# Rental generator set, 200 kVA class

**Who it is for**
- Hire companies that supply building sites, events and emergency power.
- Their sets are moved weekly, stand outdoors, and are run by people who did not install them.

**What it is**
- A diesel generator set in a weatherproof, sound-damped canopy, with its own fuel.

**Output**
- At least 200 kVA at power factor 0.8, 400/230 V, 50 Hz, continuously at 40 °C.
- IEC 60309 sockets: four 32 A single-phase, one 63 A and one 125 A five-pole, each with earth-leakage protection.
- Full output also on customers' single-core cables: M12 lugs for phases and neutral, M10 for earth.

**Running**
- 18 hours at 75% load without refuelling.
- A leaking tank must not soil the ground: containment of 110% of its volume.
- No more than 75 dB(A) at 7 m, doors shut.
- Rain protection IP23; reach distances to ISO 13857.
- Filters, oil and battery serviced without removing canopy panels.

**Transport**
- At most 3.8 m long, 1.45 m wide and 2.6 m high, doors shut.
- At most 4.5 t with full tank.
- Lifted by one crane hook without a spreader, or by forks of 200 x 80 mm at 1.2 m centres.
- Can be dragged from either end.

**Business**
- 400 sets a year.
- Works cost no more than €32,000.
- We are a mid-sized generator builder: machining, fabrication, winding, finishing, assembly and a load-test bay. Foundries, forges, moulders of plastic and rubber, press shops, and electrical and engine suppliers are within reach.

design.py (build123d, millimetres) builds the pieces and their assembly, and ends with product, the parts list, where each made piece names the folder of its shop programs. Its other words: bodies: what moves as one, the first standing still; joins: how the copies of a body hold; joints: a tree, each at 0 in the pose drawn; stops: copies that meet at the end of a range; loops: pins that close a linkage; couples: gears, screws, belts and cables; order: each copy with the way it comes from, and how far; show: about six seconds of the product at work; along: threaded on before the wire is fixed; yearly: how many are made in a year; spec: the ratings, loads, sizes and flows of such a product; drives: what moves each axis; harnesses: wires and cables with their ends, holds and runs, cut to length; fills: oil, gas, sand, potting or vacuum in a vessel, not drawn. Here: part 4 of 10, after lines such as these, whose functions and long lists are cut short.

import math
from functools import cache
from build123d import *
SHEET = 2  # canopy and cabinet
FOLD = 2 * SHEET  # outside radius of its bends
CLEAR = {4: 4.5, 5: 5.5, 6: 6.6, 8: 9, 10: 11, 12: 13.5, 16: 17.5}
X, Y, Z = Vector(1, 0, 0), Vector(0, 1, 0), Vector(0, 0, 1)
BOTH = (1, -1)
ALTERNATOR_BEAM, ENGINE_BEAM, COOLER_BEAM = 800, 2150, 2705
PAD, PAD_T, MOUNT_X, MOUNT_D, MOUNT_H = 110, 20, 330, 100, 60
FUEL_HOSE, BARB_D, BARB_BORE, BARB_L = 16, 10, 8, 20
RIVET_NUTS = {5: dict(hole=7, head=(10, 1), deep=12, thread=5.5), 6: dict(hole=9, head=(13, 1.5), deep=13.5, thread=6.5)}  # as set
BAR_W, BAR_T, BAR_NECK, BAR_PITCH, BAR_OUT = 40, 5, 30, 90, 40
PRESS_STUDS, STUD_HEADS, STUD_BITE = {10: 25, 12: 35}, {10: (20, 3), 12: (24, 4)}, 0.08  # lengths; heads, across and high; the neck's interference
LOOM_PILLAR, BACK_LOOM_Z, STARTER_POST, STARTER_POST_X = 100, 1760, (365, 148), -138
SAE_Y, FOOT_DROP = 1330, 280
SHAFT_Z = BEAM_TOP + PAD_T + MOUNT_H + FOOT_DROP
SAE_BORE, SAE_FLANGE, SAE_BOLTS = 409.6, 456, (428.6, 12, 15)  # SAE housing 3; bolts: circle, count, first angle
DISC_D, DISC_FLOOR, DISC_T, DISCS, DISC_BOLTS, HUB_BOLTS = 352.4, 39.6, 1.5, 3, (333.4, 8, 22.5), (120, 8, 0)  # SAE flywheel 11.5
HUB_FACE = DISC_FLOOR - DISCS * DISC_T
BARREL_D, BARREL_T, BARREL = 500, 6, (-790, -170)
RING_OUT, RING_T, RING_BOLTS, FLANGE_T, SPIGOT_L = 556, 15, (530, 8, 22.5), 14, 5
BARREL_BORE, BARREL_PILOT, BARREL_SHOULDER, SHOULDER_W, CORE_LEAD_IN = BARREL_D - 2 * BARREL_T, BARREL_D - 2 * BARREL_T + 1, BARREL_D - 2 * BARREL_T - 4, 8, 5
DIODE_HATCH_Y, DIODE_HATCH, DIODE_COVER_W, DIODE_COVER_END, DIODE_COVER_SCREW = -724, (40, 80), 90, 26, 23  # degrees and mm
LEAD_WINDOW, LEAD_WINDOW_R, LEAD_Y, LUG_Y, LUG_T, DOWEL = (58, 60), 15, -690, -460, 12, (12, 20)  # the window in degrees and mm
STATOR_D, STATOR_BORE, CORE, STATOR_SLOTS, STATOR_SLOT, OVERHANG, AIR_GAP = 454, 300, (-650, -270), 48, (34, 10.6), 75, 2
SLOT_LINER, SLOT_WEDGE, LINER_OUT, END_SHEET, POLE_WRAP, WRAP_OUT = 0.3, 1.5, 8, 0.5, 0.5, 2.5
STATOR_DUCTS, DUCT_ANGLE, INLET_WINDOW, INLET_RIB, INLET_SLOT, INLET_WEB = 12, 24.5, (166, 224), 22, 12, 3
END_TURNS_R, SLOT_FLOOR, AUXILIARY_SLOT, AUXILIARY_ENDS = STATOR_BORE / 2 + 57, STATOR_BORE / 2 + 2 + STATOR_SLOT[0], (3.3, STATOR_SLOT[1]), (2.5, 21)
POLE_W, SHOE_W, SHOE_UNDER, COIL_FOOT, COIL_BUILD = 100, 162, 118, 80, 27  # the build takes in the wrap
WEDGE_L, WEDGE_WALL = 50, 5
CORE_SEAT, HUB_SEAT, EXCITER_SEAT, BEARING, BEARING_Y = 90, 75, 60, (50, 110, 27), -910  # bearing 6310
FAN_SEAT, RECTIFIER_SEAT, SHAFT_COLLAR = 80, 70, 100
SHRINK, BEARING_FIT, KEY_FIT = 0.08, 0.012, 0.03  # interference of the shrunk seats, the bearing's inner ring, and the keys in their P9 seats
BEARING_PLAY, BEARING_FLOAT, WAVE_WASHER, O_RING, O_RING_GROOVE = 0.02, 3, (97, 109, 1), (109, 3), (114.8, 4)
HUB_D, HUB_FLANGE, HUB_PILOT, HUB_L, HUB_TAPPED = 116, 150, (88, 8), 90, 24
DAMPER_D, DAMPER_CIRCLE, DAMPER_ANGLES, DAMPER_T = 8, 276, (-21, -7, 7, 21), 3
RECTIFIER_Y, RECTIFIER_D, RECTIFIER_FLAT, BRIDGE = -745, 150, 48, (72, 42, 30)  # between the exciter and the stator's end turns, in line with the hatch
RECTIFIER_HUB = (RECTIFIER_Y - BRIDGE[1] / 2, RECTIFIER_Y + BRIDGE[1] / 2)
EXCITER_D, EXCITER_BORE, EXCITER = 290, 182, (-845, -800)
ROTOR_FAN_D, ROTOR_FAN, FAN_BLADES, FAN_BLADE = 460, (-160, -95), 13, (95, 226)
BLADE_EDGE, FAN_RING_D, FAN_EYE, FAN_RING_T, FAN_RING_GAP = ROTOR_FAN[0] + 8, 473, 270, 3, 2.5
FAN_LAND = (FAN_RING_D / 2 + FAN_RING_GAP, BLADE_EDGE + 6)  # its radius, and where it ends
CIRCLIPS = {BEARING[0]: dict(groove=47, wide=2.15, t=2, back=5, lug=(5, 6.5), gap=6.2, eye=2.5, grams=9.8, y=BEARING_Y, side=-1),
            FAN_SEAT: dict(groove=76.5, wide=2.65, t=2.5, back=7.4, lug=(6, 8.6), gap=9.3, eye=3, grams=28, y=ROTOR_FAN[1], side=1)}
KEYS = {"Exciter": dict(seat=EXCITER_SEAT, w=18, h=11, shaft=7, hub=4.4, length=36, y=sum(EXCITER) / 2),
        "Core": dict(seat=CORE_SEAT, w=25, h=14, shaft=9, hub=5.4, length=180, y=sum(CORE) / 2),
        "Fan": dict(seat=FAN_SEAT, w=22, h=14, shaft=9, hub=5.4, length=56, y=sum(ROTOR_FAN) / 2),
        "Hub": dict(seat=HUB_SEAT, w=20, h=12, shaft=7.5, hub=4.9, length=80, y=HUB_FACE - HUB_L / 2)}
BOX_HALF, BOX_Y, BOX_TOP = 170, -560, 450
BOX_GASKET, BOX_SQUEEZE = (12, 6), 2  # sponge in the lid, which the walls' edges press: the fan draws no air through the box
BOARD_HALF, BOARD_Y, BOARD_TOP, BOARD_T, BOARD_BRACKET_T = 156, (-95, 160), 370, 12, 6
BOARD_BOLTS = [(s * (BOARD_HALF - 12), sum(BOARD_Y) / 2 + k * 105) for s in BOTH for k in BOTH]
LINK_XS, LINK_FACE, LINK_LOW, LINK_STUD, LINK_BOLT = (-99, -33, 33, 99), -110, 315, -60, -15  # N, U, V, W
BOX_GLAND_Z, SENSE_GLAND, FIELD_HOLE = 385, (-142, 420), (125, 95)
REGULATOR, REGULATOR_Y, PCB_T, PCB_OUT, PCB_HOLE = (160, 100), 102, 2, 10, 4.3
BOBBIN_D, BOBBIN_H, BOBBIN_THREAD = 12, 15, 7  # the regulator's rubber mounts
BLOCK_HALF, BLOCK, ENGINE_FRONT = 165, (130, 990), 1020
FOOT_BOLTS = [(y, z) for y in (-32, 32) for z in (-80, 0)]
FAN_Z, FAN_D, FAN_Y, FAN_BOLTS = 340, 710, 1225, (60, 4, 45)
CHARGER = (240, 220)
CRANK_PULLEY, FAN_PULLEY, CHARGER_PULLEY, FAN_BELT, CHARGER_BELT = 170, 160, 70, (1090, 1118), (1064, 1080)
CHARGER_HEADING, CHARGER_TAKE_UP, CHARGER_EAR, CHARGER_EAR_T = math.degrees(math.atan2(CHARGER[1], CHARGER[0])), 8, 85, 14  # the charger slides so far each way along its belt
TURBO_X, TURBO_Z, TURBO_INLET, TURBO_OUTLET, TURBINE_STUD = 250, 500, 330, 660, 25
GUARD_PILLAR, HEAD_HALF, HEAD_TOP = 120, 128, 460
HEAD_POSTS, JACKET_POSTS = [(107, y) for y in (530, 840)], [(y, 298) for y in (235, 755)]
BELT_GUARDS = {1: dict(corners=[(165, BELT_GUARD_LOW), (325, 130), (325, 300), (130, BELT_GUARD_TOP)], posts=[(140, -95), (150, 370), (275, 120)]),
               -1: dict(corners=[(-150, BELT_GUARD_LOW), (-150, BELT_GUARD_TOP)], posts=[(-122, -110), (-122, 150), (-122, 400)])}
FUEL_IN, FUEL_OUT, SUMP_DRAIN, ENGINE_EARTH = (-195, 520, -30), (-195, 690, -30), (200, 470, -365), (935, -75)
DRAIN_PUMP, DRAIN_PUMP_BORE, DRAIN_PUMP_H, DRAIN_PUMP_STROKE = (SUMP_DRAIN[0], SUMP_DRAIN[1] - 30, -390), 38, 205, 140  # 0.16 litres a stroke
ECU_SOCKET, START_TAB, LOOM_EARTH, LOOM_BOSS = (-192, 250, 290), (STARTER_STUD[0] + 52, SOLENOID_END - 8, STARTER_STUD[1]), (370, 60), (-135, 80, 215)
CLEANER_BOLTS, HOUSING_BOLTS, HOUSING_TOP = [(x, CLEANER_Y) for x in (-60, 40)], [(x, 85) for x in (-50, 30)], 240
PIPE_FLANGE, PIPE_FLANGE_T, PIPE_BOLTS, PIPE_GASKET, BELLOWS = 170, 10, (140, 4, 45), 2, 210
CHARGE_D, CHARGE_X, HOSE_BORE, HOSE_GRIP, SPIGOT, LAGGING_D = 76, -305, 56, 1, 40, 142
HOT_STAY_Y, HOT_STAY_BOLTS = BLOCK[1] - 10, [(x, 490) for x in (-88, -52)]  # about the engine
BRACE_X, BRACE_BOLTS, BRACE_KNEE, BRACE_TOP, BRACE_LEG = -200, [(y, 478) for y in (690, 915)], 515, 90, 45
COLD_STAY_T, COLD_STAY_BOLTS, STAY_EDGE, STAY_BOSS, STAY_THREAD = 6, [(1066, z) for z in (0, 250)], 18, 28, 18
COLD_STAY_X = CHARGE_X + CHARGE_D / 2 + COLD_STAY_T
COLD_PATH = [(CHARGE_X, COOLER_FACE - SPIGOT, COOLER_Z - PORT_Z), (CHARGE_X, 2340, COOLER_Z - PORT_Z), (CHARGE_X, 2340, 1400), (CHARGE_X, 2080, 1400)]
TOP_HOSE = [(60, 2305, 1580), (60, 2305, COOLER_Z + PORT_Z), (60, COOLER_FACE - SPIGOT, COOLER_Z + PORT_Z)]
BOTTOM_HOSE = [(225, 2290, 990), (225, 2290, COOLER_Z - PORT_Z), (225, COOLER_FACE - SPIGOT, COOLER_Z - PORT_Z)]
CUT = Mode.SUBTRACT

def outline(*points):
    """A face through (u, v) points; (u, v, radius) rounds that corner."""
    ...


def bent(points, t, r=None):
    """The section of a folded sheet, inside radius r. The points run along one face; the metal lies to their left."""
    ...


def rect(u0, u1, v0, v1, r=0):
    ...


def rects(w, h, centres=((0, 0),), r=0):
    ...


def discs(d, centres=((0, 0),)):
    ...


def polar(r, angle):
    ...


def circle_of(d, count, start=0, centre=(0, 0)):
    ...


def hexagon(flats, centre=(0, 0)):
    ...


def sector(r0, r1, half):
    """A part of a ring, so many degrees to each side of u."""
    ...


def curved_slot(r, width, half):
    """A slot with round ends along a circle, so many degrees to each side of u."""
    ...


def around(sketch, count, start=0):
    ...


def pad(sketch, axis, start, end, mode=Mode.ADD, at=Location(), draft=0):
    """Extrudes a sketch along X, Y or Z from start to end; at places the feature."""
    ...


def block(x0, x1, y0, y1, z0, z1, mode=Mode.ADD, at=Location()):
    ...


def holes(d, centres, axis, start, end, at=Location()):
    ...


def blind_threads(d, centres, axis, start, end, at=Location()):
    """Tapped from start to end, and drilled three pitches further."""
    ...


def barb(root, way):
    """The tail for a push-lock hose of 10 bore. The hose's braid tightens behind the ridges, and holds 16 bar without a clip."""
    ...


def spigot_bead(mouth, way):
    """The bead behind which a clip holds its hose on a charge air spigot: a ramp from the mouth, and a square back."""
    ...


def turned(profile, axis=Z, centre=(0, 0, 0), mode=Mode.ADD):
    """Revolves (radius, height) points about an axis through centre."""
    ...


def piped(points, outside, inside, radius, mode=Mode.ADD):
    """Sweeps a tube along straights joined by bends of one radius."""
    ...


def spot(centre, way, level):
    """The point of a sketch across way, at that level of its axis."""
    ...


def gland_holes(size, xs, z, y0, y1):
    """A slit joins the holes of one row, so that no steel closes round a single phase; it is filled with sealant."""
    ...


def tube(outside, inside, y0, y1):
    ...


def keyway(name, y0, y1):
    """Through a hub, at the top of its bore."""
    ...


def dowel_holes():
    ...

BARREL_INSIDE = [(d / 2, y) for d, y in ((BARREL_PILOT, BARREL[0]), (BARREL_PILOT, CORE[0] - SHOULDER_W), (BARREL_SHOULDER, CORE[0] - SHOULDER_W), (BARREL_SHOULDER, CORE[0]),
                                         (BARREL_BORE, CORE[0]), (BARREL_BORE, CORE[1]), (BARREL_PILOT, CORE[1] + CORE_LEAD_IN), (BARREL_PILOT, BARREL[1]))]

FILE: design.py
BARREL_WINDOWS = [(LEAD_WINDOW, LEAD_Y, Location()), (DIODE_HATCH, DIODE_HATCH_Y, Rot(0, 90, 0))]  # for the leads to the terminal box, and for changing the diode bridge


def barrel_window(size, y):
    angle, wide = size
    with BuildPart() as window:
        pad(outline(*(polar(BARREL_D / 2 + r, 90 + s * angle / 2) for r, s in ((-50, -1), (60, -1), (60, 1), (-50, 1)))), Y, y - wide / 2, y + wide / 2)
        fillet(window.edges() - window.edges().filter_by(Axis.X) - window.edges().filter_by(Axis.Y), LEAD_WINDOW_R)
    return window.part


@cache
def make_barrel():
    windows = [side * barrel_window(size, y) for size, y, side in BARREL_WINDOWS]
    with BuildPart() as barrel:
        turned([*BARREL_INSIDE, (BARREL_D / 2, BARREL[1]), (BARREL_D / 2, BARREL[0])], Y)
        add(windows, mode=CUT)
        dowel_holes()
        for place in DIODE_COVER_SCREWS:
            holes(5, [(0, 0)], Z, -2 * BARREL_T, 1, HAND_HOLES[0] * place)
    return barrel.part


@cache
def make_lifting_lug():
    r = BARREL_D / 2
    with BuildPart() as lug:
        pad(outline((-48, r - 10), (48, r - 10), (34, r + 85, 32), (-34, r + 85, 32)), Y, -LUG_T / 2, LUG_T / 2)
        pad(discs(BARREL_D) + discs(32, [(0, r + 48)]), Y, -LUG_T, LUG_T, CUT)
    return lug.part


@cache
def make_barrel_ring():
    with BuildPart() as ring:
        tube(RING_OUT, BARREL_D + 0.4, 0, RING_T)
        holes(10, circle_of(*RING_BOLTS), Y, 0, RING_T)
    return ring.part


@cache
def make_alternator_foot():
    with BuildPart() as foot:
        pad(bent([(-75, -130), (-75, -FOOT_DROP), (75, -FOOT_DROP), (75, -130)], 8), X, -MOUNT_X - 55, MOUNT_X + 55)
        holes(BARREL_D, [(0, 0)], Y, -75, 75)
        for s in BOTH:
            pad(outline((s * 250, -130), (s * (MOUNT_X + 55), -230), (s * (MOUNT_X + 55), -130)), Y, -75, 75, CUT)
        holes(CLEAR[16], [(s * MOUNT_X, 0) for s in BOTH], Z, -FOOT_DROP, 8 - FOOT_DROP)
    return foot.part


BOX_SCREWS, BOX_LID_HALF = [(y, BOX_TOP - 14) for y in (-110, 110)], BOX_HALF + RIVET_NUTS[5]["head"][1] + SHEET


@cache
def make_terminal_box_wall(glands):
    """Half of the box, about its middle: one side and one end, which is cut to the barrel."""
    low = math.sqrt((BARREL_D / 2) ** 2 - (BOX_HALF - SHEET) ** 2)
    with BuildPart() as wall:
        pad(bent([(BOX_HALF, SHEET - BOX_HALF), (BOX_HALF, BOX_HALF), (-BOX_HALF, BOX_HALF)], SHEET), Z, low, BOX_TOP)
        block(BOX_HALF - 10, BOX_HALF, BOX_HALF - 6, BOX_HALF, low, low + 8, CUT)
        holes(BARREL_D, [(0, 0)], Y, BOX_HALF - SHEET, BOX_HALF)
        holes(RIVET_NUTS[5]["hole"], BOX_SCREWS, X, BOX_HALF - SHEET, BOX_HALF)
        if glands:  # gland holes M32 and M20; this half is fitted turned round
            gland_holes(32, LINK_XS, BOX_GLAND_Z, BOX_HALF - SHEET, BOX_HALF)
            gland_holes(20, [-SENSE_GLAND[0]], SENSE_GLAND[1], BOX_HALF - SHEET, BOX_HALF)
    return wall.part


@cache
def make_terminal_box_lid():
    """A pan that laps all four walls."""
    out, top = BOX_LID_HALF, BOX_GASKET[1] - BOX_SQUEEZE + SHEET
    fold = out - FOLD - 0.5
    with BuildPart() as lid:
        pad(bent([(out, -26), (out, top), (-out, top), (-out, -26)], SHEET), Y, -fold, fold)
        pad(bent([(out, -10), (out, top), (-out, top), (-out, -10)], SHEET), X, -fold, fold)
        holes(CLEAR[5], [(y, z - BOX_TOP) for y, z in BOX_SCREWS], X, -out, out)
    return lid.part


@cache
def make_box_gasket():
    wide, t = BOX_GASKET
    with BuildPart() as gasket:
        pad(rects(2 * BOX_HALF, 2 * BOX_HALF, r=1), Z, 0, t)
        pad(rects(2 * (BOX_HALF - wide), 2 * (BOX_HALF - wide), r=4), Z, 0, t, CUT)
    return gasket.part


@cache
def make_regulator_mount():
    r = BOBBIN_D / 2
    with BuildPart() as mount:
        turned([(0, -10), (2, -10), (2, 0), (r, 0), (r, 1.5), (r - 1, BOBBIN_H / 2, 6), (r, BOBBIN_H - 1.5), (r, BOBBIN_H), (0, BOBBIN_H)])
        holes(4, [(0, 0)], Z, BOBBIN_H - BOBBIN_THREAD, BOBBIN_H)
    return mount.part


@cache
def make_board_bracket():
    """About the middle of the edge that is welded to the box's side, under the terminal board."""
    half, reach = (BOARD_Y[1] - BOARD_Y[0]) / 2, BOX_HALF - SHEET
    with BuildPart() as bracket:
        pad(outline((0, -half), (0, half), (-34, half, 5), (-34, -half, 5)), Z, -BOARD_BRACKET_T, 0)
        holes(6, [(x - reach, y - sum(BOARD_Y) / 2) for x, y in BOARD_BOLTS if x > 0], Z, -BOARD_BRACKET_T, 0)
    return bracket.part


def pcb_holes(size, y=0):
    return [(s * (size[0] / 2 - 6), y + k * (size[1] / 2 - 6)) for s in BOTH for k in BOTH]


@cache
def make_pcb(size):
    with BuildPart() as board:
        pad(rects(*size), Z, 0, PCB_T)
        holes(PCB_HOLE, pcb_holes(size), Z, 0, PCB_T)
    return board.part


LINK_STUDS, LINK_BOLTS = ([(x, y) for x in LINK_XS] for y in (LINK_STUD, LINK_BOLT))


@cache
def make_terminal_board():
    with BuildPart() as board:
        pad(rect(-BOARD_HALF, BOARD_HALF, *BOARD_Y, 8), Z, -BOARD_T, 0)
        pad(discs(STUD_HEADS[12][0] + 0.5, LINK_STUDS) + discs(CLEAR[12], [FIELD_HOLE]), Z, -BOARD_T, 0, CUT)
        pad(discs(CLEAR[8], LINK_BOLTS) + discs(CLEAR[6], BOARD_BOLTS), Z, -BOARD_T, 0, CUT)
        holes(4, pcb_holes(REGULATOR, REGULATOR_Y), Z, -BOARD_T, 0)
    return board.part


@cache
def make_terminal_link():
    """The stator's lead comes up to its hanging leg; the load cable leaves from its top."""
    top = BOARD_TOP + BAR_T
    with BuildPart() as link:
        pad(bent([(LINK_BOLT + 18, top), (LINK_FACE, top), (LINK_FACE, LINK_LOW - 20)], BAR_T), X, -BAR_W / 2, BAR_W / 2)
        holes(CLEAR[12], [(0, LINK_LOW)], Y, LINK_FACE, LINK_FACE + BAR_T)
        pad(discs(CLEAR[12], [(0, LINK_STUD)]) + discs(CLEAR[8], [(0, LINK_BOLT)]), Z, BOARD_TOP, top, CUT)
    return link.part


OUTLET_MIDDLE, OUTLET_WINDOW, SCREEN_T, SCREEN_W, SCREEN_SLOT = -124, (144, 52), 1, 58, (8, 48)
SCREEN_HALVES, SCREEN_END, SCREEN_SCREW, SCREEN_PITCH = [Rot(0, 22.5 + 180 * k, 0) for k in range(2)], 89.5, 86.5, 2.25  # degrees from a half's middle
SCREEN_SLOTS = [k * SCREEN_PITCH for k in range(-37, 38)]
SCREEN_SCREWS = [Rot(0, s * SCREEN_SCREW, 0) * Pos(0, OUTLET_MIDDLE, BARREL_D / 2) for s in BOTH]
NECK_R, HAND_HOLE_Y, HAND_HOLE, HAND_HOLES = 201, -47, (48, 120), [Rot(0, s * 90, 0) for s in BOTH]
COVER_W, COVER_END, COVER_SCREW = 52, 25, 22
COVER_SCREWS = [Rot(0, s * COVER_SCREW, 0) * Pos(0, HAND_HOLE_Y, NECK_R) for s in BOTH]
DIODE_COVER_SCREWS = [Rot(0, s * DIODE_COVER_SCREW, 0) * Pos(0, DIODE_HATCH_Y, BARREL_D / 2) for s in BOTH]
DIODE_COVER_SLOTS = [Rot(0, k * SCREEN_PITCH, 0) * Pos(0, DIODE_HATCH_Y - 12, BARREL_D / 2) for k in range(-6, 7)]  # an air inlet over the diodes
ADAPTOR_SCREWS = [half * place for halves, places in ((SCREEN_HALVES, SCREEN_SCREWS), (HAND_HOLES, COVER_SCREWS)) for half in halves for place in places]
SAE_SPIGOT, BARREL_SPIGOT, NECK_IN, CASTING_IN = (SAE_BORE - 0.1) / 2, (BARREL_PILOT - 0.1) / 2, 190, BARREL_D / 2 - 13
ADAPTOR_OUTSIDE = [(NECK_R, -77, 4), (BARREL_D / 2, -82, 8)]
ADAPTOR_INSIDE = [(CASTING_IN, -92, 5), (NECK_IN, -87, 10)]


def adaptor_windows(mode, past):
    """Eight air outlets, and two hand holes for the disc bolts."""
    for k in range(4):
        pad(rects(*OUTLET_WINDOW, [(0, OUTLET_MIDDLE)], 10), Z, -BARREL_D / 2 - past, BARREL_D / 2 + past, mode, Rot(0, 45 * k, 0))
    pad(rects(*HAND_HOLE, [(HAND_HOLE_Y, 0)], 8), X, -NECK_R - past, NECK_R + past, mode)


def rolled_strip(r, y, wide, angle, screws):
    """Lies on a round of radius r, so many degrees to each side of the top."""
    turned([(r, y - wide / 2), (r + SCREEN_T, y - wide / 2), (r + SCREEN_T, y + wide / 2), (r, y + wide / 2)], Y)
    pad(outline((0, 0), *(polar(3 * r, 90 + k * angle) for k in (-1, 0, 1))), Y, y - wide, y + wide, Mode.INTERSECT)
    for place in screws:
        holes(CLEAR[5], [(0, 0)], Z, -1, 2 * SCREEN_T, place)


@cache
def make_hand_hole_cover():
    with BuildPart() as cover:
        rolled_strip(NECK_R, HAND_HOLE_Y, COVER_W, COVER_END, COVER_SCREWS)
    return cover.part


@cache
def make_diode_cover():
    with BuildPart() as cover:
        rolled_strip(BARREL_D / 2, DIODE_HATCH_Y, DIODE_COVER_W, DIODE_COVER_END, DIODE_COVER_SCREWS)
        with Locations(DIODE_COVER_SLOTS):
            Box(*SCREEN_SLOT, 10, mode=CUT)
    return cover.part


@cache
def make_adaptor():
    end, rim = BARREL[1], RING_OUT / 2
    with BuildPart() as adaptor:  # SAE adaptor 3
        turned([(NECK_IN, SPIGOT_L), (SAE_SPIGOT - 1, SPIGOT_L), (SAE_SPIGOT, SPIGOT_L - 1), (SAE_SPIGOT, 0), (SAE_FLANGE / 2, 0), (SAE_FLANGE / 2, -FLANGE_T), (NECK_R, -FLANGE_T, 3), *ADAPTOR_OUTSIDE,
                (BARREL_D / 2, end + FLANGE_T, 3), (rim, end + FLANGE_T), (rim, end), (BARREL_SPIGOT, end), (BARREL_SPIGOT, end - SPIGOT_L + 1), (BARREL_SPIGOT - 1, end - SPIGOT_L),
                (FAN_LAND[0], end - SPIGOT_L), FAN_LAND, (CASTING_IN, FAN_LAND[1]), *ADAPTOR_INSIDE], Y)
        adaptor_windows(CUT, 5)
        holes(CLEAR[10], circle_of(*SAE_BOLTS), Y, -FLANGE_T, 0)
        holes(CLEAR[10], circle_of(*RING_BOLTS), Y, end, end + FLANGE_T)
        for place in ADAPTOR_SCREWS:
            holes(5, [(0, 0)], Z, -15, 1, place)
    return adaptor.part


@cache
def make_outlet_screen():
    """One half."""
    with BuildPart() as screen:
        rolled_strip(BARREL_D / 2, OUTLET_MIDDLE, SCREEN_W, SCREEN_END, SCREEN_SCREWS)
        with Locations([Rot(0, angle, 0) * Pos(0, OUTLET_MIDDLE, BARREL_D / 2) for angle in SCREEN_SLOTS]):
            Box(*SCREEN_SLOT, 10, mode=CUT)
    return screen.part


BRACKET_BACK, BRACKET_T, INLET_SCREWS = BEARING_Y + 2, 12, (440, 4, 22.5)
BRACKET_FLOOR, BEARING_SEAT, SEAT_R = BRACKET_BACK + BRACKET_T, (BEARING[1] + BEARING_PLAY) / 2, EXCITER_D / 2
O_RING_Y, BRACKET_RIB, BRACKET_RIBS, HUB_RIBS_TOP, RIM_RIBS_TOP = BEARING_Y + BEARING[2] / 2, 8, 8, BEARING_Y + 25, EXCITER[1] - 30
EXCITER_LOCK, BRACKET_DRAIN = (0, EXCITER[1] - 15), 8  # a set screw under the exciter's stator, reached through the drain hole
# The end bracket's turned faces: its flange, the bearing's seat and the exciter's
BRACKET_FLANGE = [(CASTING_IN, BARREL[0] + SPIGOT_L), (BARREL_SPIGOT - 1, BARREL[0] + SPIGOT_L), (BARREL_SPIGOT, BARREL[0] + SPIGOT_L - 1), (BARREL_SPIGOT, BARREL[0]), (RING_OUT / 2, BARREL[0]),
                  (RING_OUT / 2, BARREL[0] - FLANGE_T), (BARREL_D / 2 + 3, BARREL[0] - FLANGE_T), (BARREL_D / 2, BARREL[0] - FLANGE_T - 3)]
BRACKET_BORE = [(48, BEARING_Y - BEARING_FLOAT), (BEARING_SEAT, BEARING_Y - BEARING_FLOAT), (BEARING_SEAT, BEARING_Y + 28), (BEARING_SEAT + 1, BEARING_Y + 30), (68, BEARING_Y + 30)]
BRACKET_SEAT = [(SEAT_R - 4, EXCITER[0]), (SEAT_R, EXCITER[0]), (SEAT_R, EXCITER[1] - 2), (SEAT_R + 1, EXCITER[1]), (SEAT_R + 9, EXCITER[1])]
BRACKET_GROOVE = [(r, O_RING_Y + s * O_RING_GROOVE[1] / 2) for r, s in ((BEARING_SEAT - 2, -1), (O_RING_GROOVE[0] / 2, -1), (O_RING_GROOVE[0] / 2, 1), (BEARING_SEAT - 2, 1))]


def bracket_pockets(sketch, top, floor, draft, r=0):
    """Sunk along -y between every two ribs; r rounds the floor's edges."""
    with BuildPart() as pocket:
        pad(sketch, Z, 0, top - floor, draft=draft)
        if r:
            fillet(pocket.edges().group_by(Axis.Z)[-1], r)
    return [Rot(0, 360 * k / BRACKET_RIBS, 0) * Pos(0, top, 0) * Rot(90, 0, 0) * pocket.part for k in range(BRACKET_RIBS)]


def between_ribs(r0, r1, rib=BRACKET_RIB):
    half = 180 / BRACKET_RIBS
    apex, (u, v) = rib / 2 / math.sin(math.radians(half)), polar(2 * r1, half)
    with BuildSketch() as plan:
        Circle(r1)
        Circle(r0, mode=CUT)
        add(outline((apex, 0), (apex + u, -v), (apex + u, v)), mode=Mode.INTERSECT)
        fillet(plan.vertices(), 9)
    return plan.faces()


def bracket_casting(flange, bore, seat):
    turned([*flange, (BARREL_D / 2 - 6, BRACKET_BACK, 10), (72, BRACKET_BACK, 4), (70, BEARING_Y - 22, 6), (0, BEARING_Y - 22), (0, BEARING_Y - 12), (47.5, BEARING_Y - 12, 3), *bore,
            (68.3, HUB_RIBS_TOP, 3), (SEAT_R - 5.5, HUB_RIBS_TOP, 3), *seat, (SEAT_R + 10, RIM_RIBS_TOP, 3), (CASTING_IN - 2, RIM_RIBS_TOP, 3)], Y)
    for r0, r1, top in ((72, SEAT_R - 9, HUB_RIBS_TOP), (SEAT_R + 14, CASTING_IN - 6, RIM_RIBS_TOP)):
        add(bracket_pockets(between_ribs(r0, r1), top, BRACKET_FLOOR, 2, 3), mode=CUT)
    add(bracket_pockets(between_ribs(*INLET_WINDOW, INLET_RIB), BRACKET_FLOOR, BRACKET_BACK, 3), mode=CUT)  # air inlets


@cache
def make_end_bracket():
    with BuildPart() as bracket:
        bracket_casting(BRACKET_FLANGE, BRACKET_BORE, BRACKET_SEAT)
        turned(BRACKET_GROOVE, Y, mode=CUT)
        holes(CLEAR[10], circle_of(*RING_BOLTS), Y, BARREL[0] - FLANGE_T, BARREL[0])
        blind_threads(5, circle_of(*INLET_SCREWS), Y, BRACKET_BACK, BRACKET_FLOOR)
        holes(BRACKET_DRAIN, [EXCITER_LOCK], Z, -BARREL_D / 2, 10 - CASTING_IN)
        holes(6, [EXCITER_LOCK], Z, -SEAT_R - 12, 2 - SEAT_R)
    return bracket.part


@cache
def make_inlet_screen():
    """Its slots lie over the bracket's windows, and pass no finger."""
    rows, reach = range(INLET_WINDOW[0], INLET_WINDOW[1], INLET_SLOT + INLET_WEB), lambda r: 180 / BRACKET_RIBS - math.degrees(INLET_RIB / 2 / r)
    with BuildPart() as screen:
        tube(466, 300, -SHEET, 0)
        pad(around([face for r in rows for face in curved_slot(r + INLET_SLOT / 2, INLET_SLOT, reach(r) - 1)], BRACKET_RIBS) + discs(CLEAR[5], circle_of(*INLET_SCREWS)), Y, -SHEET, 0, CUT)
    return screen.part


def slots(start, size, count, inset=0):
    return around(rect(start + inset, start + size[0] - inset, inset - size[1] / 2, size[1] / 2 - inset), count)

@cache
def stator_stack(stock=0):
    with BuildPart() as core:
        tube(BARREL_BORE + SHRINK + 2 * stock, STATOR_BORE, *CORE)
        pad(around(sector(STATOR_D / 2, BARREL_D, DUCT_ANGLE / 2), STATOR_DUCTS, 180 / STATOR_DUCTS), Y, *CORE, CUT)  # air ducts under the barrel
        r, (deep, wide) = STATOR_BORE / 2, STATOR_SLOT
        half = [(r - 1, 1.5), (r + 2, 1.5), (r + 2, wide / 2), (r + 2 + deep, wide / 2)]
        pad(around(outline(*half, *[(u, -v) for u, v in reversed(half)]), STATOR_SLOTS), Y, *CORE, CUT)
        pad(slots(SLOT_FLOOR, AUXILIARY_SLOT, 4), Y, *CORE, CUT)
    return core.part


@cache
def make_stator_core():
    with BuildPart() as core:
        add(stator_stack())
        dowel_holes()
    return core.part


def end_turns(r0, r1, stack, gap, reach):
    for y, s in zip(stack, (-1, 1)):
        turned([(r0, y + s * gap), (r1, y + s * gap), (r1, y + s * reach, (r1 - r0) / 3), (r0, y + s * reach, (r1 - r0) / 3)], Y)


def coil_sides():
    """The two layers in every slot, within their insulation."""
    deep, wide = (STATOR_SLOT[0] - SLOT_WEDGE) / 2 - SLOT_LINER, STATOR_SLOT[1] - 2 * SLOT_LINER
    return [face for layer in (1, 2) for face in slots(SLOT_FLOOR - layer * (deep + SLOT_LINER), (deep, wide), STATOR_SLOTS)]


def auxiliary_sides():
    return slots(SLOT_FLOOR, (AUXILIARY_SLOT[0] - SLOT_LINER, AUXILIARY_SLOT[1] - 2 * SLOT_LINER), 4)


@cache
def make_slot_insulation():
    r, span = STATOR_BORE / 2 + 2, (CORE[0] - LINER_OUT, CORE[1] + LINER_OUT)
    with BuildPart() as paper:
        for y in (CORE[0] - END_SHEET, CORE[1]):
            tube(2 * END_TURNS_R, STATOR_BORE + 2, y, y + END_SHEET)
        pad(slots(r, STATOR_SLOT, STATOR_SLOTS), Y, *span)
        pad(slots(SLOT_FLOOR, AUXILIARY_SLOT, 4), Y, *span)
        pad(coil_sides() + auxiliary_sides(), Y, *span, CUT)
    return paper.part


@cache
def make_stator_winding():
    with BuildPart() as winding:  # four poles, 2/3 pitch, 12 conductors a slot, four paths
        pad(coil_sides(), Y, CORE[0] - 12, CORE[1] + 12)
        end_turns(STATOR_BORE / 2 + 1.5, END_TURNS_R, CORE, 12, OVERHANG)
    return winding.part


@cache
def make_auxiliary_winding():
    """Feeds the regulator, so that the field holds up in a short circuit until a breaker trips"""
    r, (thick, reach) = END_TURNS_R, AUXILIARY_ENDS
    with BuildPart() as winding:
        pad(auxiliary_sides(), Y, CORE[0] - 12, CORE[1] + 12)
        for y, s in zip(CORE, (-1, 1)):  # laced to the back of the main end turns
            turned([(radius, y + s * out, *corner) for radius, out, *corner in
                    ((SLOT_FLOOR + 0.5, 12), (SLOT_FLOOR + 0.5, 12 - thick), (r + thick, 12 - thick, thick), (r + thick, reach), (r, reach), (r, 12))], Y)
    return winding.part


# Diameter and start of each of the shaft's steps, from the bearing to the coupling
SHAFT_STEPS = [(BEARING[0] + BEARING_FIT, BEARING_Y - 7), (EXCITER_SEAT + SHRINK, BEARING_Y + BEARING[2]), (RECTIFIER_SEAT + SHRINK, EXCITER[1]), (CORE_SEAT + SHRINK, RECTIFIER_HUB[1]),
               (SHAFT_COLLAR, CORE[1]), (FAN_SEAT + SHRINK, ROTOR_FAN[0]), (HUB_SEAT + SHRINK, HUB_FACE - HUB_L)]
SHAFT_END, SHAFT_CHAMFER = HUB_FACE + 5, 1
SHAFT_SEATS = [(d, y0, y1) for (d, y0), y1 in zip(SHAFT_STEPS, [y for _, y in SHAFT_STEPS[1:]] + [SHAFT_END])]


def shaft_seat(d, y0, y1, stock=0):
    """With a lead-in at y0, where its hub goes on."""
    return [(d / 2 - SHAFT_CHAMFER, y0), (d / 2 + stock, y0 + math.copysign(2 * (SHAFT_CHAMFER + stock), y1 - y0)), (d / 2 + stock, y1)]


def key_outline(key, y, tight=0):
    return rects(key["w"] - tight, key["length"], [(0, y)], (key["w"] - tight) / 2)


def circlip_groove(clip):
    return clip["y"], clip["y"] + clip["side"] * clip["wide"]


@cache
def make_shaft():
    seats = [shaft_seat(d, y0, y1) if y0 < CORE[1] else shaft_seat(d, y1, y0)[::-1] for d, y0, y1 in SHAFT_SEATS]
    with BuildPart() as shaft:
        turned([(0, SHAFT_STEPS[0][1]), *(point for seat in seats for point in seat), (0, SHAFT_END)], Y)
        for d, clip in CIRCLIPS.items():
            y0, y1 = circlip_groove(clip)
            turned([(clip["groove"] / 2, y0), (d, y0), (d, y1), (clip["groove"] / 2, y1)], Y, mode=CUT)
        for key in KEYS.values():
            pad(key_outline(key, key["y"], KEY_FIT), Z, key["seat"] / 2 - key["shaft"], key["seat"], CUT)
    return shaft.part


@cache
def make_parallel_key(name):
    with BuildPart() as key:
        pad(key_outline(KEYS[name], 0), Z, 0, KEYS[name]["h"])
    return key.part


@cache
def make_circlip(d):
    size = CIRCLIPS[d]
    groove, t, back, gap, (lug_w, lug_h) = (size[word] for word in ("groove", "t", "back", "gap", "lug"))
    with BuildPart() as clip:
        pad(discs(groove + 1.6 * back, [(0, 0.2 * back)]), Z, 0, t)
        pad(rect(-gap / 2 - lug_w, gap / 2 + lug_w, -groove / 2 - lug_h, 2.5 - groove / 2, 1), Z, 0, t)
        pad(discs(groove) + discs(size["eye"], [(s * (gap + lug_w) / 2, -(groove + lug_h) / 2) for s in BOTH]), Z, 0, t, CUT)
        block(-gap / 2, gap / 2, -groove, 0, 0, t, CUT)
    return clip.part


DAMPER_BARS = [polar(DAMPER_CIRCLE / 2, 90 * k + angle) for k in range(4) for angle in DAMPER_ANGLES]


def four_poles(bore, body, y0, y1):
    r, w, shoe = STATOR_BORE / 2 - AIR_GAP, body / 2, SHOE_W / 2
    tube(2 * r, bore, y0, y1)
    pad(around(outline((w, w, 3), (SHOE_UNDER, w), (SHOE_UNDER, shoe), (r, shoe), (shoe, r), (shoe, SHOE_UNDER), (w, SHOE_UNDER)), 4), Y, y0, y1, CUT)
    holes(DAMPER_D + 0.2, DAMPER_BARS, Y, y0, y1)


@cache
def make_rotor_core():
    with BuildPart() as core:
        four_poles(CORE_SEAT, POLE_W, *CORE)
        keyway("Core", *CORE)
    return core.part


@cache
def make_damper_plate():
    """Shorts the damper bars at one end of the poles."""
    with BuildPart() as plate:
        four_poles(SHAFT_COLLAR + 4, POLE_W - 4, 0, DAMPER_T)
    return plate.part


DAMPER_HALF = (CORE[1] - CORE[0]) / 2 + DAMPER_T + 3


@cache
def make_damper_bar():
    with BuildPart() as bar:
        pad(discs(DAMPER_D), Y, -DAMPER_HALF, DAMPER_HALF)
    return bar.part


def round_pole(build):
    """The outline at that distance from a pole's body."""
    return rects(POLE_W + 2 * build, CORE[1] - CORE[0] + 2 * (build + 6), r=build + 6)


@cache
def make_pole_wrap():
    """Wound round the pole's body, and turned out under its shoe."""
    with BuildPart() as wrap:
        pad(round_pole(POLE_WRAP), Z, COIL_FOOT - WRAP_OUT, SHOE_UNDER)
        pad(round_pole(COIL_BUILD), Z, SHOE_UNDER - POLE_WRAP, SHOE_UNDER)
        pad(round_pole(0), Z, COIL_FOOT - WRAP_OUT, SHOE_UNDER, CUT)
    return wrap.part


@cache
def make_field_coil():
    with BuildPart() as coil:
        pad(round_pole(COIL_BUILD), Z, COIL_FOOT, SHOE_UNDER - POLE_WRAP)
        pad(round_pole(POLE_WRAP), Z, COIL_FOOT, SHOE_UNDER, CUT)
    return coil.part


def wedge_section():
    """Its outline and its hollow, in the corner between two field coils and under the tips of their shoes."""
    side, hollow = POLE_W / 2 + COIL_BUILD, POLE_W / 2 + COIL_BUILD + WEDGE_WALL
    half = [(COIL_FOOT + 2, side), (SHOE_UNDER, side), (SHOE_UNDER, side + WEDGE_WALL + 1)]
    return [*half, *(p[::-1] for p in reversed(half))], [(hollow, hollow), (SHOE_UNDER - WEDGE_WALL - 1, hollow), (hollow, SHOE_UNDER - WEDGE_WALL - 1)]


@cache
def make_coil_wedge():
    """Keeps the long sides of the field coils from bulging at speed."""
    outside, hollow = wedge_section()
    with BuildPart() as wedge:
        pad(outline(*outside), Y, -WEDGE_L / 2, WEDGE_L / 2)
        pad(outline(*hollow), Y, -WEDGE_L / 2, WEDGE_L / 2, CUT)
    return wedge.part


FAN_PLATE = ROTOR_FAN[1] - 7


def fan_casting(stock):
    """With so much on the bore, the rim, both faces and the blades' edges."""
    (y0, y1), r = ROTOR_FAN, ROTOR_FAN_D / 2
    lean = stock / 2
    turned([(FAN_SEAT / 2 - stock, y0 - stock), (60 - stock / 20, y0 - stock), (63, FAN_PLATE, 5), (r + stock + lean, FAN_PLATE), (r + stock, y1 + stock), (FAN_SEAT / 2 - stock, y1 + stock),
            *[(FAN_SEAT / 2 - stock - lean, FAN_PLATE)] * bool(stock)], Y)
    pad(around(rect(*FAN_BLADE, -3.5, 3.5, 3), FAN_BLADES), Y, FAN_PLATE, BLADE_EDGE - stock, draft=1.5)
    fillet([edge for edge in edges() if abs((edge @ 0.5).Y - FAN_PLATE) < 0.01 and FAN_BLADE[0] - 5 < math.hypot((edge @ 0.5).X, (edge @ 0.5).Z) < r - 2], 3)


@cache
def make_rotor_fan():
    with BuildPart() as fan:
        fan_casting(0)
        keyway("Fan", *ROTOR_FAN)
    return fan.part


@cache
def make_fan_ring():
    """Welded to the edge of every blade, so that all air enters at the eye."""
    with BuildPart() as ring:
        tube(FAN_RING_D, FAN_EYE, BLADE_EDGE - FAN_RING_T, BLADE_EDGE)
    return ring.part


HUB_BACK, HUB_NOSE = HUB_FACE - HUB_L, HUB_FACE + HUB_PILOT[1]
HUB_BODY = [(HUB_D / 2 - 1, HUB_BACK), (HUB_D / 2, HUB_BACK + 1), (HUB_D / 2, HUB_FACE - 44), (HUB_FLANGE / 2, HUB_FACE - 36)]
HUB_FRONT = [(HUB_FLANGE / 2, HUB_FACE - 1), (HUB_FLANGE / 2 - 1, HUB_FACE), (HUB_PILOT[0] / 2, HUB_FACE), (HUB_PILOT[0] / 2, HUB_NOSE - 1), (HUB_PILOT[0] / 2 - 1, HUB_NOSE)]


def hub_bore(d, start, end):
    """With a lead-in at the end that goes on first."""
    return [(d / 2, start), (d / 2, end + math.copysign(2, start - end)), (d / 2 + 1.5, end)]


@cache
def make_coupling_hub():
    with BuildPart() as hub:
        turned([*HUB_BODY, *HUB_FRONT, *hub_bore(HUB_SEAT, HUB_NOSE, HUB_BACK)], Y)
        keyway("Hub", HUB_BACK, HUB_NOSE)
        blind_threads(12, circle_of(*HUB_BOLTS), Y, HUB_FACE, HUB_FACE - HUB_TAPPED)
    return hub.part


@cache
def make_coupling_disc():
    with BuildPart() as disc:  # SAE disc 11.5
        tube(DISC_D - 0.1, HUB_PILOT[0] + 0.1, 0, DISC_T)
        pad(discs(CLEAR[10], circle_of(*DISC_BOLTS)) + discs(12.5, circle_of(*HUB_BOLTS)), Y, 0, DISC_T, CUT)
    return disc.part


@cache
def make_clamp_ring():
    with BuildPart() as ring:
        tube(HUB_FLANGE, HUB_PILOT[0] + 0.5, 0, 6)
        holes(12.5, circle_of(*HUB_BOLTS), Y, 0, 6)
    return ring.part


# Both exciter cores are insulated by 0.25 of epoxy, from a fluidised bed; the rooms of their windings take it in.
EXCITER_POLES, EXCITER_POLE, EXCITER_YOKE, ARMATURE_SLOTS = 8, 36, 128, 24
ARMATURE_FLOOR, ARMATURE_SLOT = EXCITER_BORE / 2 - 22, (18, 7.5, 12)  # a slot's depth, and its width at floor and top between parallel teeth


def armature_slots():
    deep, floor, top = ARMATURE_SLOT
    half = [(ARMATURE_FLOOR, -floor / 2), (ARMATURE_FLOOR + deep, -top / 2)]
    return around(outline(*half, *[(u, -v) for u, v in reversed(half)]), ARMATURE_SLOTS)


@cache
def make_exciter_stator():
    with BuildPart() as core:
        tube(EXCITER_D + SHRINK, 2 * EXCITER_YOKE, *EXCITER)
        pad(around(rect(80, EXCITER_YOKE + 5, -EXCITER_POLE / 2, EXCITER_POLE / 2), EXCITER_POLES), Y, *EXCITER)
        pad(around(rect(80, 96, -26, 26), EXCITER_POLES), Y, *EXCITER)
        holes(EXCITER_BORE, [(0, 0)], Y, *EXCITER)
    return core.part


@cache
def make_exciter_coil():
    length = EXCITER[1] - EXCITER[0] + 6
    with BuildPart() as coil:
        pad(rects(EXCITER_POLE + 24, length + 24, r=15), Z, 96, 122)
        pad(rects(EXCITER_POLE, length, r=3), Z, 96, 122, CUT)
    return coil.part


@cache
def make_exciter_rotor():
    r = EXCITER_BORE / 2 - 1
    with BuildPart() as core:
        tube(2 * r, EXCITER_SEAT, *EXCITER)
        pad(armature_slots(), Y, *EXCITER, CUT)
        pad(slots(r - 4, (5, 2.5), ARMATURE_SLOTS), Y, *EXCITER, CUT)
        keyway("Exciter", *EXCITER)
    return core.part


@cache
def make_exciter_winding():
    with BuildPart() as winding:
        pad(armature_slots(), Y, EXCITER[0] - 4, EXCITER[1] + 4)
        end_turns(ARMATURE_FLOOR - 4, ARMATURE_FLOOR + 19, EXCITER, 4, 22)
    return winding.part


# Rotating rectifier: a potted bridge of six diodes, with a varistor across its output, on a flat of the hub that cools it. What the flat takes off the hub balances them.
# With the crank barred round, all seven screws face the hatch; they go into tapped metal, and nothing is soldered.
BRIDGE_FOOT, BRIDGE_SCREWS, BRIDGE_PITCH, BRIDGE_THREAD, VARISTOR_LUG = 6, [(s * 30, 0) for s in BOTH], 20, 12, 1
BRIDGE_AC, BRIDGE_DC = [(k * BRIDGE_PITCH, -BRIDGE_PITCH / 2) for k in (-1, 0, 1)], [(k * BRIDGE_PITCH, BRIDGE_PITCH / 2) for k in (-1, 1)]
RECTIFIER_OUTSIDE = [(RECTIFIER_D / 2 - inset, y) for inset, y in ((1, RECTIFIER_HUB[1]), (0, RECTIFIER_HUB[1] - 1), (0, RECTIFIER_HUB[0] + 1), (1, RECTIFIER_HUB[0]))]


@cache
def make_rectifier_hub():
    with BuildPart() as hub:
        turned([*RECTIFIER_OUTSIDE, *hub_bore(RECTIFIER_SEAT, *RECTIFIER_HUB)], Y)
        block(-RECTIFIER_D, RECTIFIER_D, *RECTIFIER_HUB, RECTIFIER_FLAT, RECTIFIER_D, CUT)
        blind_threads(5, BRIDGE_SCREWS, Z, RECTIFIER_FLAT, RECTIFIER_FLAT - BRIDGE_THREAD, Pos(0, RECTIFIER_Y, 0))
        holes(6, [(0, RECTIFIER_Y)], Z, 0, RECTIFIER_FLAT)
    return hub.part


@cache
def make_diode_bridge():
    long, wide, high = BRIDGE
    with BuildPart() as bridge:
        pad(rects(long, wide, r=4), Z, 0, high - 8)
        pad(rects(10, 12, BRIDGE_AC + BRIDGE_DC, 2), Z, high - 8, high)
        pad(rects(21, 11, [(x + math.copysign(5, x), y) for x, y in BRIDGE_SCREWS], 5.5), Z, BRIDGE_FOOT, high, CUT)
        holes(CLEAR[5], BRIDGE_SCREWS, Z, 0, BRIDGE_FOOT)
        holes(5, BRIDGE_AC + BRIDGE_DC, Z, high - BRIDGE_THREAD, high)
    return bridge.part


@cache
def make_varistor():
    with BuildPart() as varistor:
        pad(rects(2 * BRIDGE_PITCH + 10, 10, r=4.5), Z, 0, VARISTOR_LUG)
        turned([(0, -8), (11, -8, 2), (11, VARISTOR_LUG + 2, 2), (0, VARISTOR_LUG + 2)])
        holes(CLEAR[5], [(x, 0) for x, _ in BRIDGE_DC], Z, 0, VARISTOR_LUG)
    return varistor.part


BALL_D, BALL_PATH_R, RING_SPLIT_R = 19, (BEARING[0] + BEARING[1]) / 4, 34.6


@cache
def make_bearing_inner():
    with BuildPart() as ring:
        turned([(BEARING[0] / 2, 0), (RING_SPLIT_R, 0), (RING_SPLIT_R, BEARING[2]), (BEARING[0] / 2, BEARING[2])])
        with Locations(Z * BEARING[2] / 2):
            Torus(BALL_PATH_R, BALL_D / 2 + 0.05, mode=CUT)
    return ring.part


@cache
def make_bearing_outer():
    with BuildPart() as ring:
        turned([(RING_SPLIT_R + 0.05, 0), (BEARING[1] / 2, 0), (BEARING[1] / 2, BEARING[2]), (RING_SPLIT_R + 0.05, BEARING[2])])
        with Locations(Z * BEARING[2] / 2):
            Torus(BALL_PATH_R, BALL_D / 2)  # the row of balls
    return ring.part


@cache
def make_o_ring(bore, cord):
    with BuildPart() as ring:
        Torus((bore + cord) / 2, cord / 2)
    return ring.part


@cache
def make_wave_washer():
    bore, across, t = WAVE_WASHER
    crest = BEARING_FLOAT + 0.3 - t
    with BuildPart() as washer:
        pad(rects(across, across), Z, 0, t)
        for turn in (Rot(0, 0, 90 * k) for k in range(4)):
            block(36, across, -32, 32, 0, t, CUT, turn)
            pad(bent([(-32, 0), (-30, 0), (-7, crest), (7, crest), (30, 0), (32, 0)], t, 20), X, 36, across, at=turn)
        turned([(bore / 2, 0), (across / 2, 0), (across / 2, 2 * crest), (bore / 2, 2 * crest)], mode=Mode.INTERSECT)
    return washer.part


# Engine: a bought six-cylinder unit of 6.8 litres, about the same origin as the alternator

UNIT = Pos(0, SAE_Y, SHAFT_Z)
CYLINDERS = [235 + 130 * k for k in range(6)]
ENGINE_FOOT_Y = ENGINE_BEAM - SAE_Y
ENGINE_FOOT_BOLTS = [(ENGINE_FOOT_Y + y, z) for y, z in FOOT_BOLTS]
GUARD_POSTS = BELT_GUARDS[1]["posts"] + BELT_GUARDS[-1]["posts"]
CHARGER_EARS = circle_of(2 * CHARGER_EAR, 2, CHARGER_HEADING + 90)
SPEED_PICKUP, COOLANT_SENSOR, OIL_SENSOR = (-100, 100, 222), (-HEAD_HALF, CYLINDERS[4], 270), (-BLOCK_HALF, CYLINDERS[4], 60)


def on_unit(point):
    return tuple(Vector(point) - UNIT.position)


@cache
def make_engine_block():
    (y0, y1), w = BLOCK, BLOCK_HALF
    top, bottom, inlet = on_unit(TOP_HOSE[0]), on_unit(BOTTOM_HOSE[0]), on_unit(COLD_PATH[-1])
    with BuildPart() as engine:
        pad(outline((-w, -120), (w, -120), (w, 90, 30), (118, 160, 30), (118, 350), (-118, 350), (-118, 160, 30), (-w, 90, 30)), Y, y0, y1)
        pad(rects(2 * HEAD_HALF, 100, [(0, y) for y in CYLINDERS], 40), Z, 150, 335)  # water jacket
        pad(rect(-HEAD_HALF, HEAD_HALF, y0 + 20, y1 - 20, 15), Z, 350, HEAD_TOP)  # head
        holes(8, HEAD_POSTS, Z, HEAD_TOP - 16, HEAD_TOP)
        holes(8, JACKET_POSTS, X, HEAD_HALF - 16, HEAD_HALF)
        pad(discs(20, [STARTER_POST]), X, STARTER_POST_X, STARTER_POST_X + 24)
        holes(6, [STARTER_POST], X, STARTER_POST_X, STARTER_POST_X + 14)
        turned([(SAE_BORE / 2, 0), (SAE_FLANGE / 2, 0), (SAE_FLANGE / 2, y0, 20), (0, y0), (0, y0 - 15), (SAE_BORE / 2, y0 - 15)], Y)  # SAE housing 3
        pad(rect(-75, 55, 60, 110, 8), Z, 212, HOUSING_TOP)
        pad(outline((-w, -120, 30), (w, -120, 30), (w, 150, 60), (90, 420, 50), (-90, 420, 50), (-250, 240, 60), (-250, 100, 60)), Y, y1, ENGINE_FRONT)  # timing case
        pad(outline(*[(*p, 8) for p in BELT_GUARDS[1]["corners"] + BELT_GUARDS[-1]["corners"][::-1]]), Y, ENGINE_FRONT - 14, ENGINE_FRONT)  # front plate, which carries the charger
        slides = [face for d, v in ((137, 0), (CLEAR[8], CHARGER_EAR), (CLEAR[8], -CHARGER_EAR)) for face in rects(d + 2 * CHARGER_TAKE_UP, d, [(0, v)], d / 2)]
        pad(around(slides, 1, CHARGER_HEADING), Y, y1, ENGINE_FRONT, CUT, Pos(spot(CHARGER, Y, 0)))
        holes(8, GUARD_POSTS, Y, ENGINE_FRONT - 14, ENGINE_FRONT)
        pad(discs(90, [(0, FAN_Z)]), Y, ENGINE_FRONT, FAN_BELT[0] - 6)
        pad(rect(-200, -128, 365, 435, 20), Y, y0 + 50, y1 - 60)  # inlet manifold
        piped([(-190, inlet[1] - 190, inlet[2]), (inlet[0], inlet[1] - 190, inlet[2]), inlet], CHARGE_D, 0, 70)
        spigot_bead(inlet, Y)
        holes(CHARGE_D - 8, [(inlet[0], inlet[2])], Y, inlet[1] - 55, inlet[1])
        turned([(0, 400), (42, 400), (42, top[2] - 50, 10), (HOSE_BORE / 2, top[2] - 45), (HOSE_BORE / 2, top[2]), (24, top[2]), (24, 470), (0, 470)], Z, (top[0], top[1], 0))  # thermostat
        pad(rect(w - 20, bottom[0] + 40, 45, 125, 30), Y, bottom[1] - 45, y1 + 10)  # water pump
        turned([(24, bottom[2]), (HOSE_BORE / 2, bottom[2]), (HOSE_BORE / 2, 60), (24, 60)], Z, (bottom[0], bottom[1], 0))
        for y, z in COLD_STAY_BOLTS:  # lugs on the timing case
            pad(outline((-190, y1), (COLD_STAY_X, y1), (COLD_STAY_X, y + STAY_BOSS / 2), (COLD_STAY_X + 26, y + STAY_BOSS / 2, 8), (-190, ENGINE_FRONT)), Z, z - STAY_BOSS / 2, z + STAY_BOSS / 2)
        for y, z in BRACE_BOLTS:  # ears on the inlet manifold
            pad(rect(y - STAY_BOSS / 2, y + STAY_BOSS / 2, 400, z + STAY_BOSS / 2, 10), X, BRACE_X, BRACE_X + 24)
        holes(10, COLD_STAY_BOLTS, X, COLD_STAY_X, COLD_STAY_X + STAY_THREAD)
        holes(10, BRACE_BOLTS, X, BRACE_X, BRACE_X + STAY_THREAD)
        pad(rect(w - 50, w + 115, 520, 640, 20), Z, 120, 160)  # oil filter head
        pad(rect(-w - 85, -110, 440, 680, 15), Z, 290, 320)  # fuel filter head
        for s in BOTH:
            holes(10, [ENGINE_EARTH], X, s * (w - 24), s * w)
        pad(rects(40, 30, [(LOOM_BOSS[0] - 5, LOOM_BOSS[1])], 6), Z, 168, LOOM_BOSS[2])
        holes(6, [LOOM_BOSS[:2]], Z, LOOM_BOSS[2] - 18, LOOM_BOSS[2])
        holes(8, [LOOM_EARTH], X, -w, 20 - w)
        pad(discs(34, [SPEED_PICKUP[:2]]), Z, 192, SPEED_PICKUP[2])
        for x, y in ((0, y0 + 10), (-70, y1 - 20)):  # lifting eyes
            pad(outline((x - 35, 370, 8), (x + 35, 370, 8), (x + 35, 615, 34), (x - 35, 615, 34)), Y, y, y + 10)
            holes(36, [(x, 580)], Y, y, y + 10)
        for s, ribs in ((1, (170, 300, 430, 690)), (-1, (440, 580))):
            for y in ribs:
                pad(outline((s * w, -120), (s * (w + 12), -120), (s * (w + 12), 30), (s * w, 78)), Y, y - 6, y + 6)
        holes(8, HOT_STAY_BOLTS, Y, HOT_STAY_Y - 10, HOT_STAY_Y)
        holes(80.1, [(0, 0)], Y, 0, ENGINE_FRONT)
        holes(40.1, [(0, FAN_Z)], Y, ENGINE_FRONT, FAN_BELT[0])
        holes(10, circle_of(*SAE_BOLTS), Y, 0, 24)
        holes(8, HOUSING_BOLTS, Z, HOUSING_TOP - 20, HOUSING_TOP)
        for s in BOTH:
            holes(12, ENGINE_FOOT_BOLTS, X, s * (w - 26), s * w)
    return engine.part


@cache
def make_sump():
    y0, y1 = BLOCK[0] + 20, BLOCK[1] - 10
    with BuildPart() as sump:
        pad(outline((y0, -128), (y0 + 20, -390, 30), (660, -390, 30), (740, -230, 40), (y1 - 10, -220, 30), (y1, -128)), X, -135, 135)
        pad(rect(-BLOCK_HALF + 5, BLOCK_HALF - 5, y0 - 10, y1 + 5, 15), Z, -128, -120)
        pad([face for s in BOTH for y in range(y0 + 15, y1, 200) for face in hexagon(13, (s * 148, y))], Z, -134, -128)
        x, y, z = DRAIN_PUMP
        pad(rect(100, x + 24, y - 24, y + 24, 10), Z, z - 22, z)  # drain gallery, under the floor
        pad(outline((y0 + 3, -120), (y0 + 23, -387, 27), (658, -387, 27), (738, -227, 43), (y1 - 13, -217, 27), (y1 - 3, -120)), X, -132, 132, CUT)
        holes(12, [(115, y), (x, y)], Z, z - 11, z + 3)
        holes(14, [(y, z - 11)], X, 105, x + 10)
    return sump.part


@cache
def make_drain_pump():
    r, (_, y, z) = DRAIN_PUMP_BORE / 2, Vector(SUMP_DRAIN) - Vector(DRAIN_PUMP)
    with BuildPart() as pump:
        turned([(0, 0), (r + 4, 0), (r + 4, DRAIN_PUMP_H, 4), (0, DRAIN_PUMP_H)])
        pad(discs(22, [(0, z)]), Y, 0, y)
        block(135 - DRAIN_PUMP[0], 0, -10, 10, 160, 166)  # steady on the sump's side
        barb((0, y, z), Y)
        holes(BARB_BORE, [(0, z)], Y, 0, y)
        turned([(0, 0), (6, 0), (6, 10), (r, 10), (r, DRAIN_PUMP_H - 15), (5.05, DRAIN_PUMP_H - 15), (5.05, DRAIN_PUMP_H), (0, DRAIN_PUMP_H)], mode=CUT)
    return pump.part


@cache
def make_drain_plunger():
    r, top = DRAIN_PUMP_BORE / 2 - 0.05, DRAIN_PUMP_H - 15 - DRAIN_PUMP_STROKE
    with BuildPart() as plunger:
        turned([(0, top - 14), (r, top - 14), (r, top), (5, top), (5, DRAIN_PUMP_H), (10, DRAIN_PUMP_H), (10, DRAIN_PUMP_H + 36, 3), (0, DRAIN_PUMP_H + 36)])
        pad(discs(12, [(0, DRAIN_PUMP_H + 25)]), Y, -35, 35)
    return plunger.part


@cache
def make_rocker_cover():
    with BuildPart() as cover:
        pad(rect(-100, 85, BLOCK[0] + 35, BLOCK[1] - 62, 30), Z, 460, 545)
        fillet(cover.edges().group_by(Axis.Z)[-1], 20)
        pad(rects(110, 8, [(-8, y + 65) for y in CYLINDERS[:4]], 3), Z, 545, 549)
        pad([face for y in CYLINDERS[:5] for face in hexagon(13, (-8, y))], Z, 545, 551)
        turned([(0, 545), (22, 545), (22, 560), (30, 560), (30, 578, 4), (0, 578)], Z, (-8, CYLINDERS[-1] - 30, 0))  # oil filler
    return cover.part


@cache
def make_exhaust_manifold():
    centre, y = (TURBO_X, 0, TURBO_Z), TURBO_OUTLET
    with BuildPart() as manifold:
        piped([(128, CYLINDERS[0], 395), (185, CYLINDERS[0], 395), (185, CYLINDERS[-1], 395), (128, CYLINDERS[-1], 395)], 60, 0, 40)
        pad(rects(50, 44, [(c, 395) for c in CYLINDERS[1:-1]], 12), X, 128, 185)
        pad(rects(96, 70, [(c, 395) for c in CYLINDERS], 14), X, 128, 140)
        pad(outline((170, 380), (TURBO_X + 30, 390), (TURBO_X + 70, TURBO_Z - 40), (190, TURBO_Z - 40)), Y, y - 118, y - 62)
        turned([(0, y - 130), (95, y - 130, 30), (95, y - 50, 30), (54, y - 50), (54, y - 14), (PIPE_FLANGE / 2, y - 14), (PIPE_FLANGE / 2, y), (47, y), (47, y - 70), (0, y - 70)], Y, centre)  # turbine
        pad(discs(10, circle_of(*PIPE_BOLTS, (TURBO_X, TURBO_Z))), Y, y, y + TURBINE_STUD)  # studs of heat-resisting steel
    return manifold.part
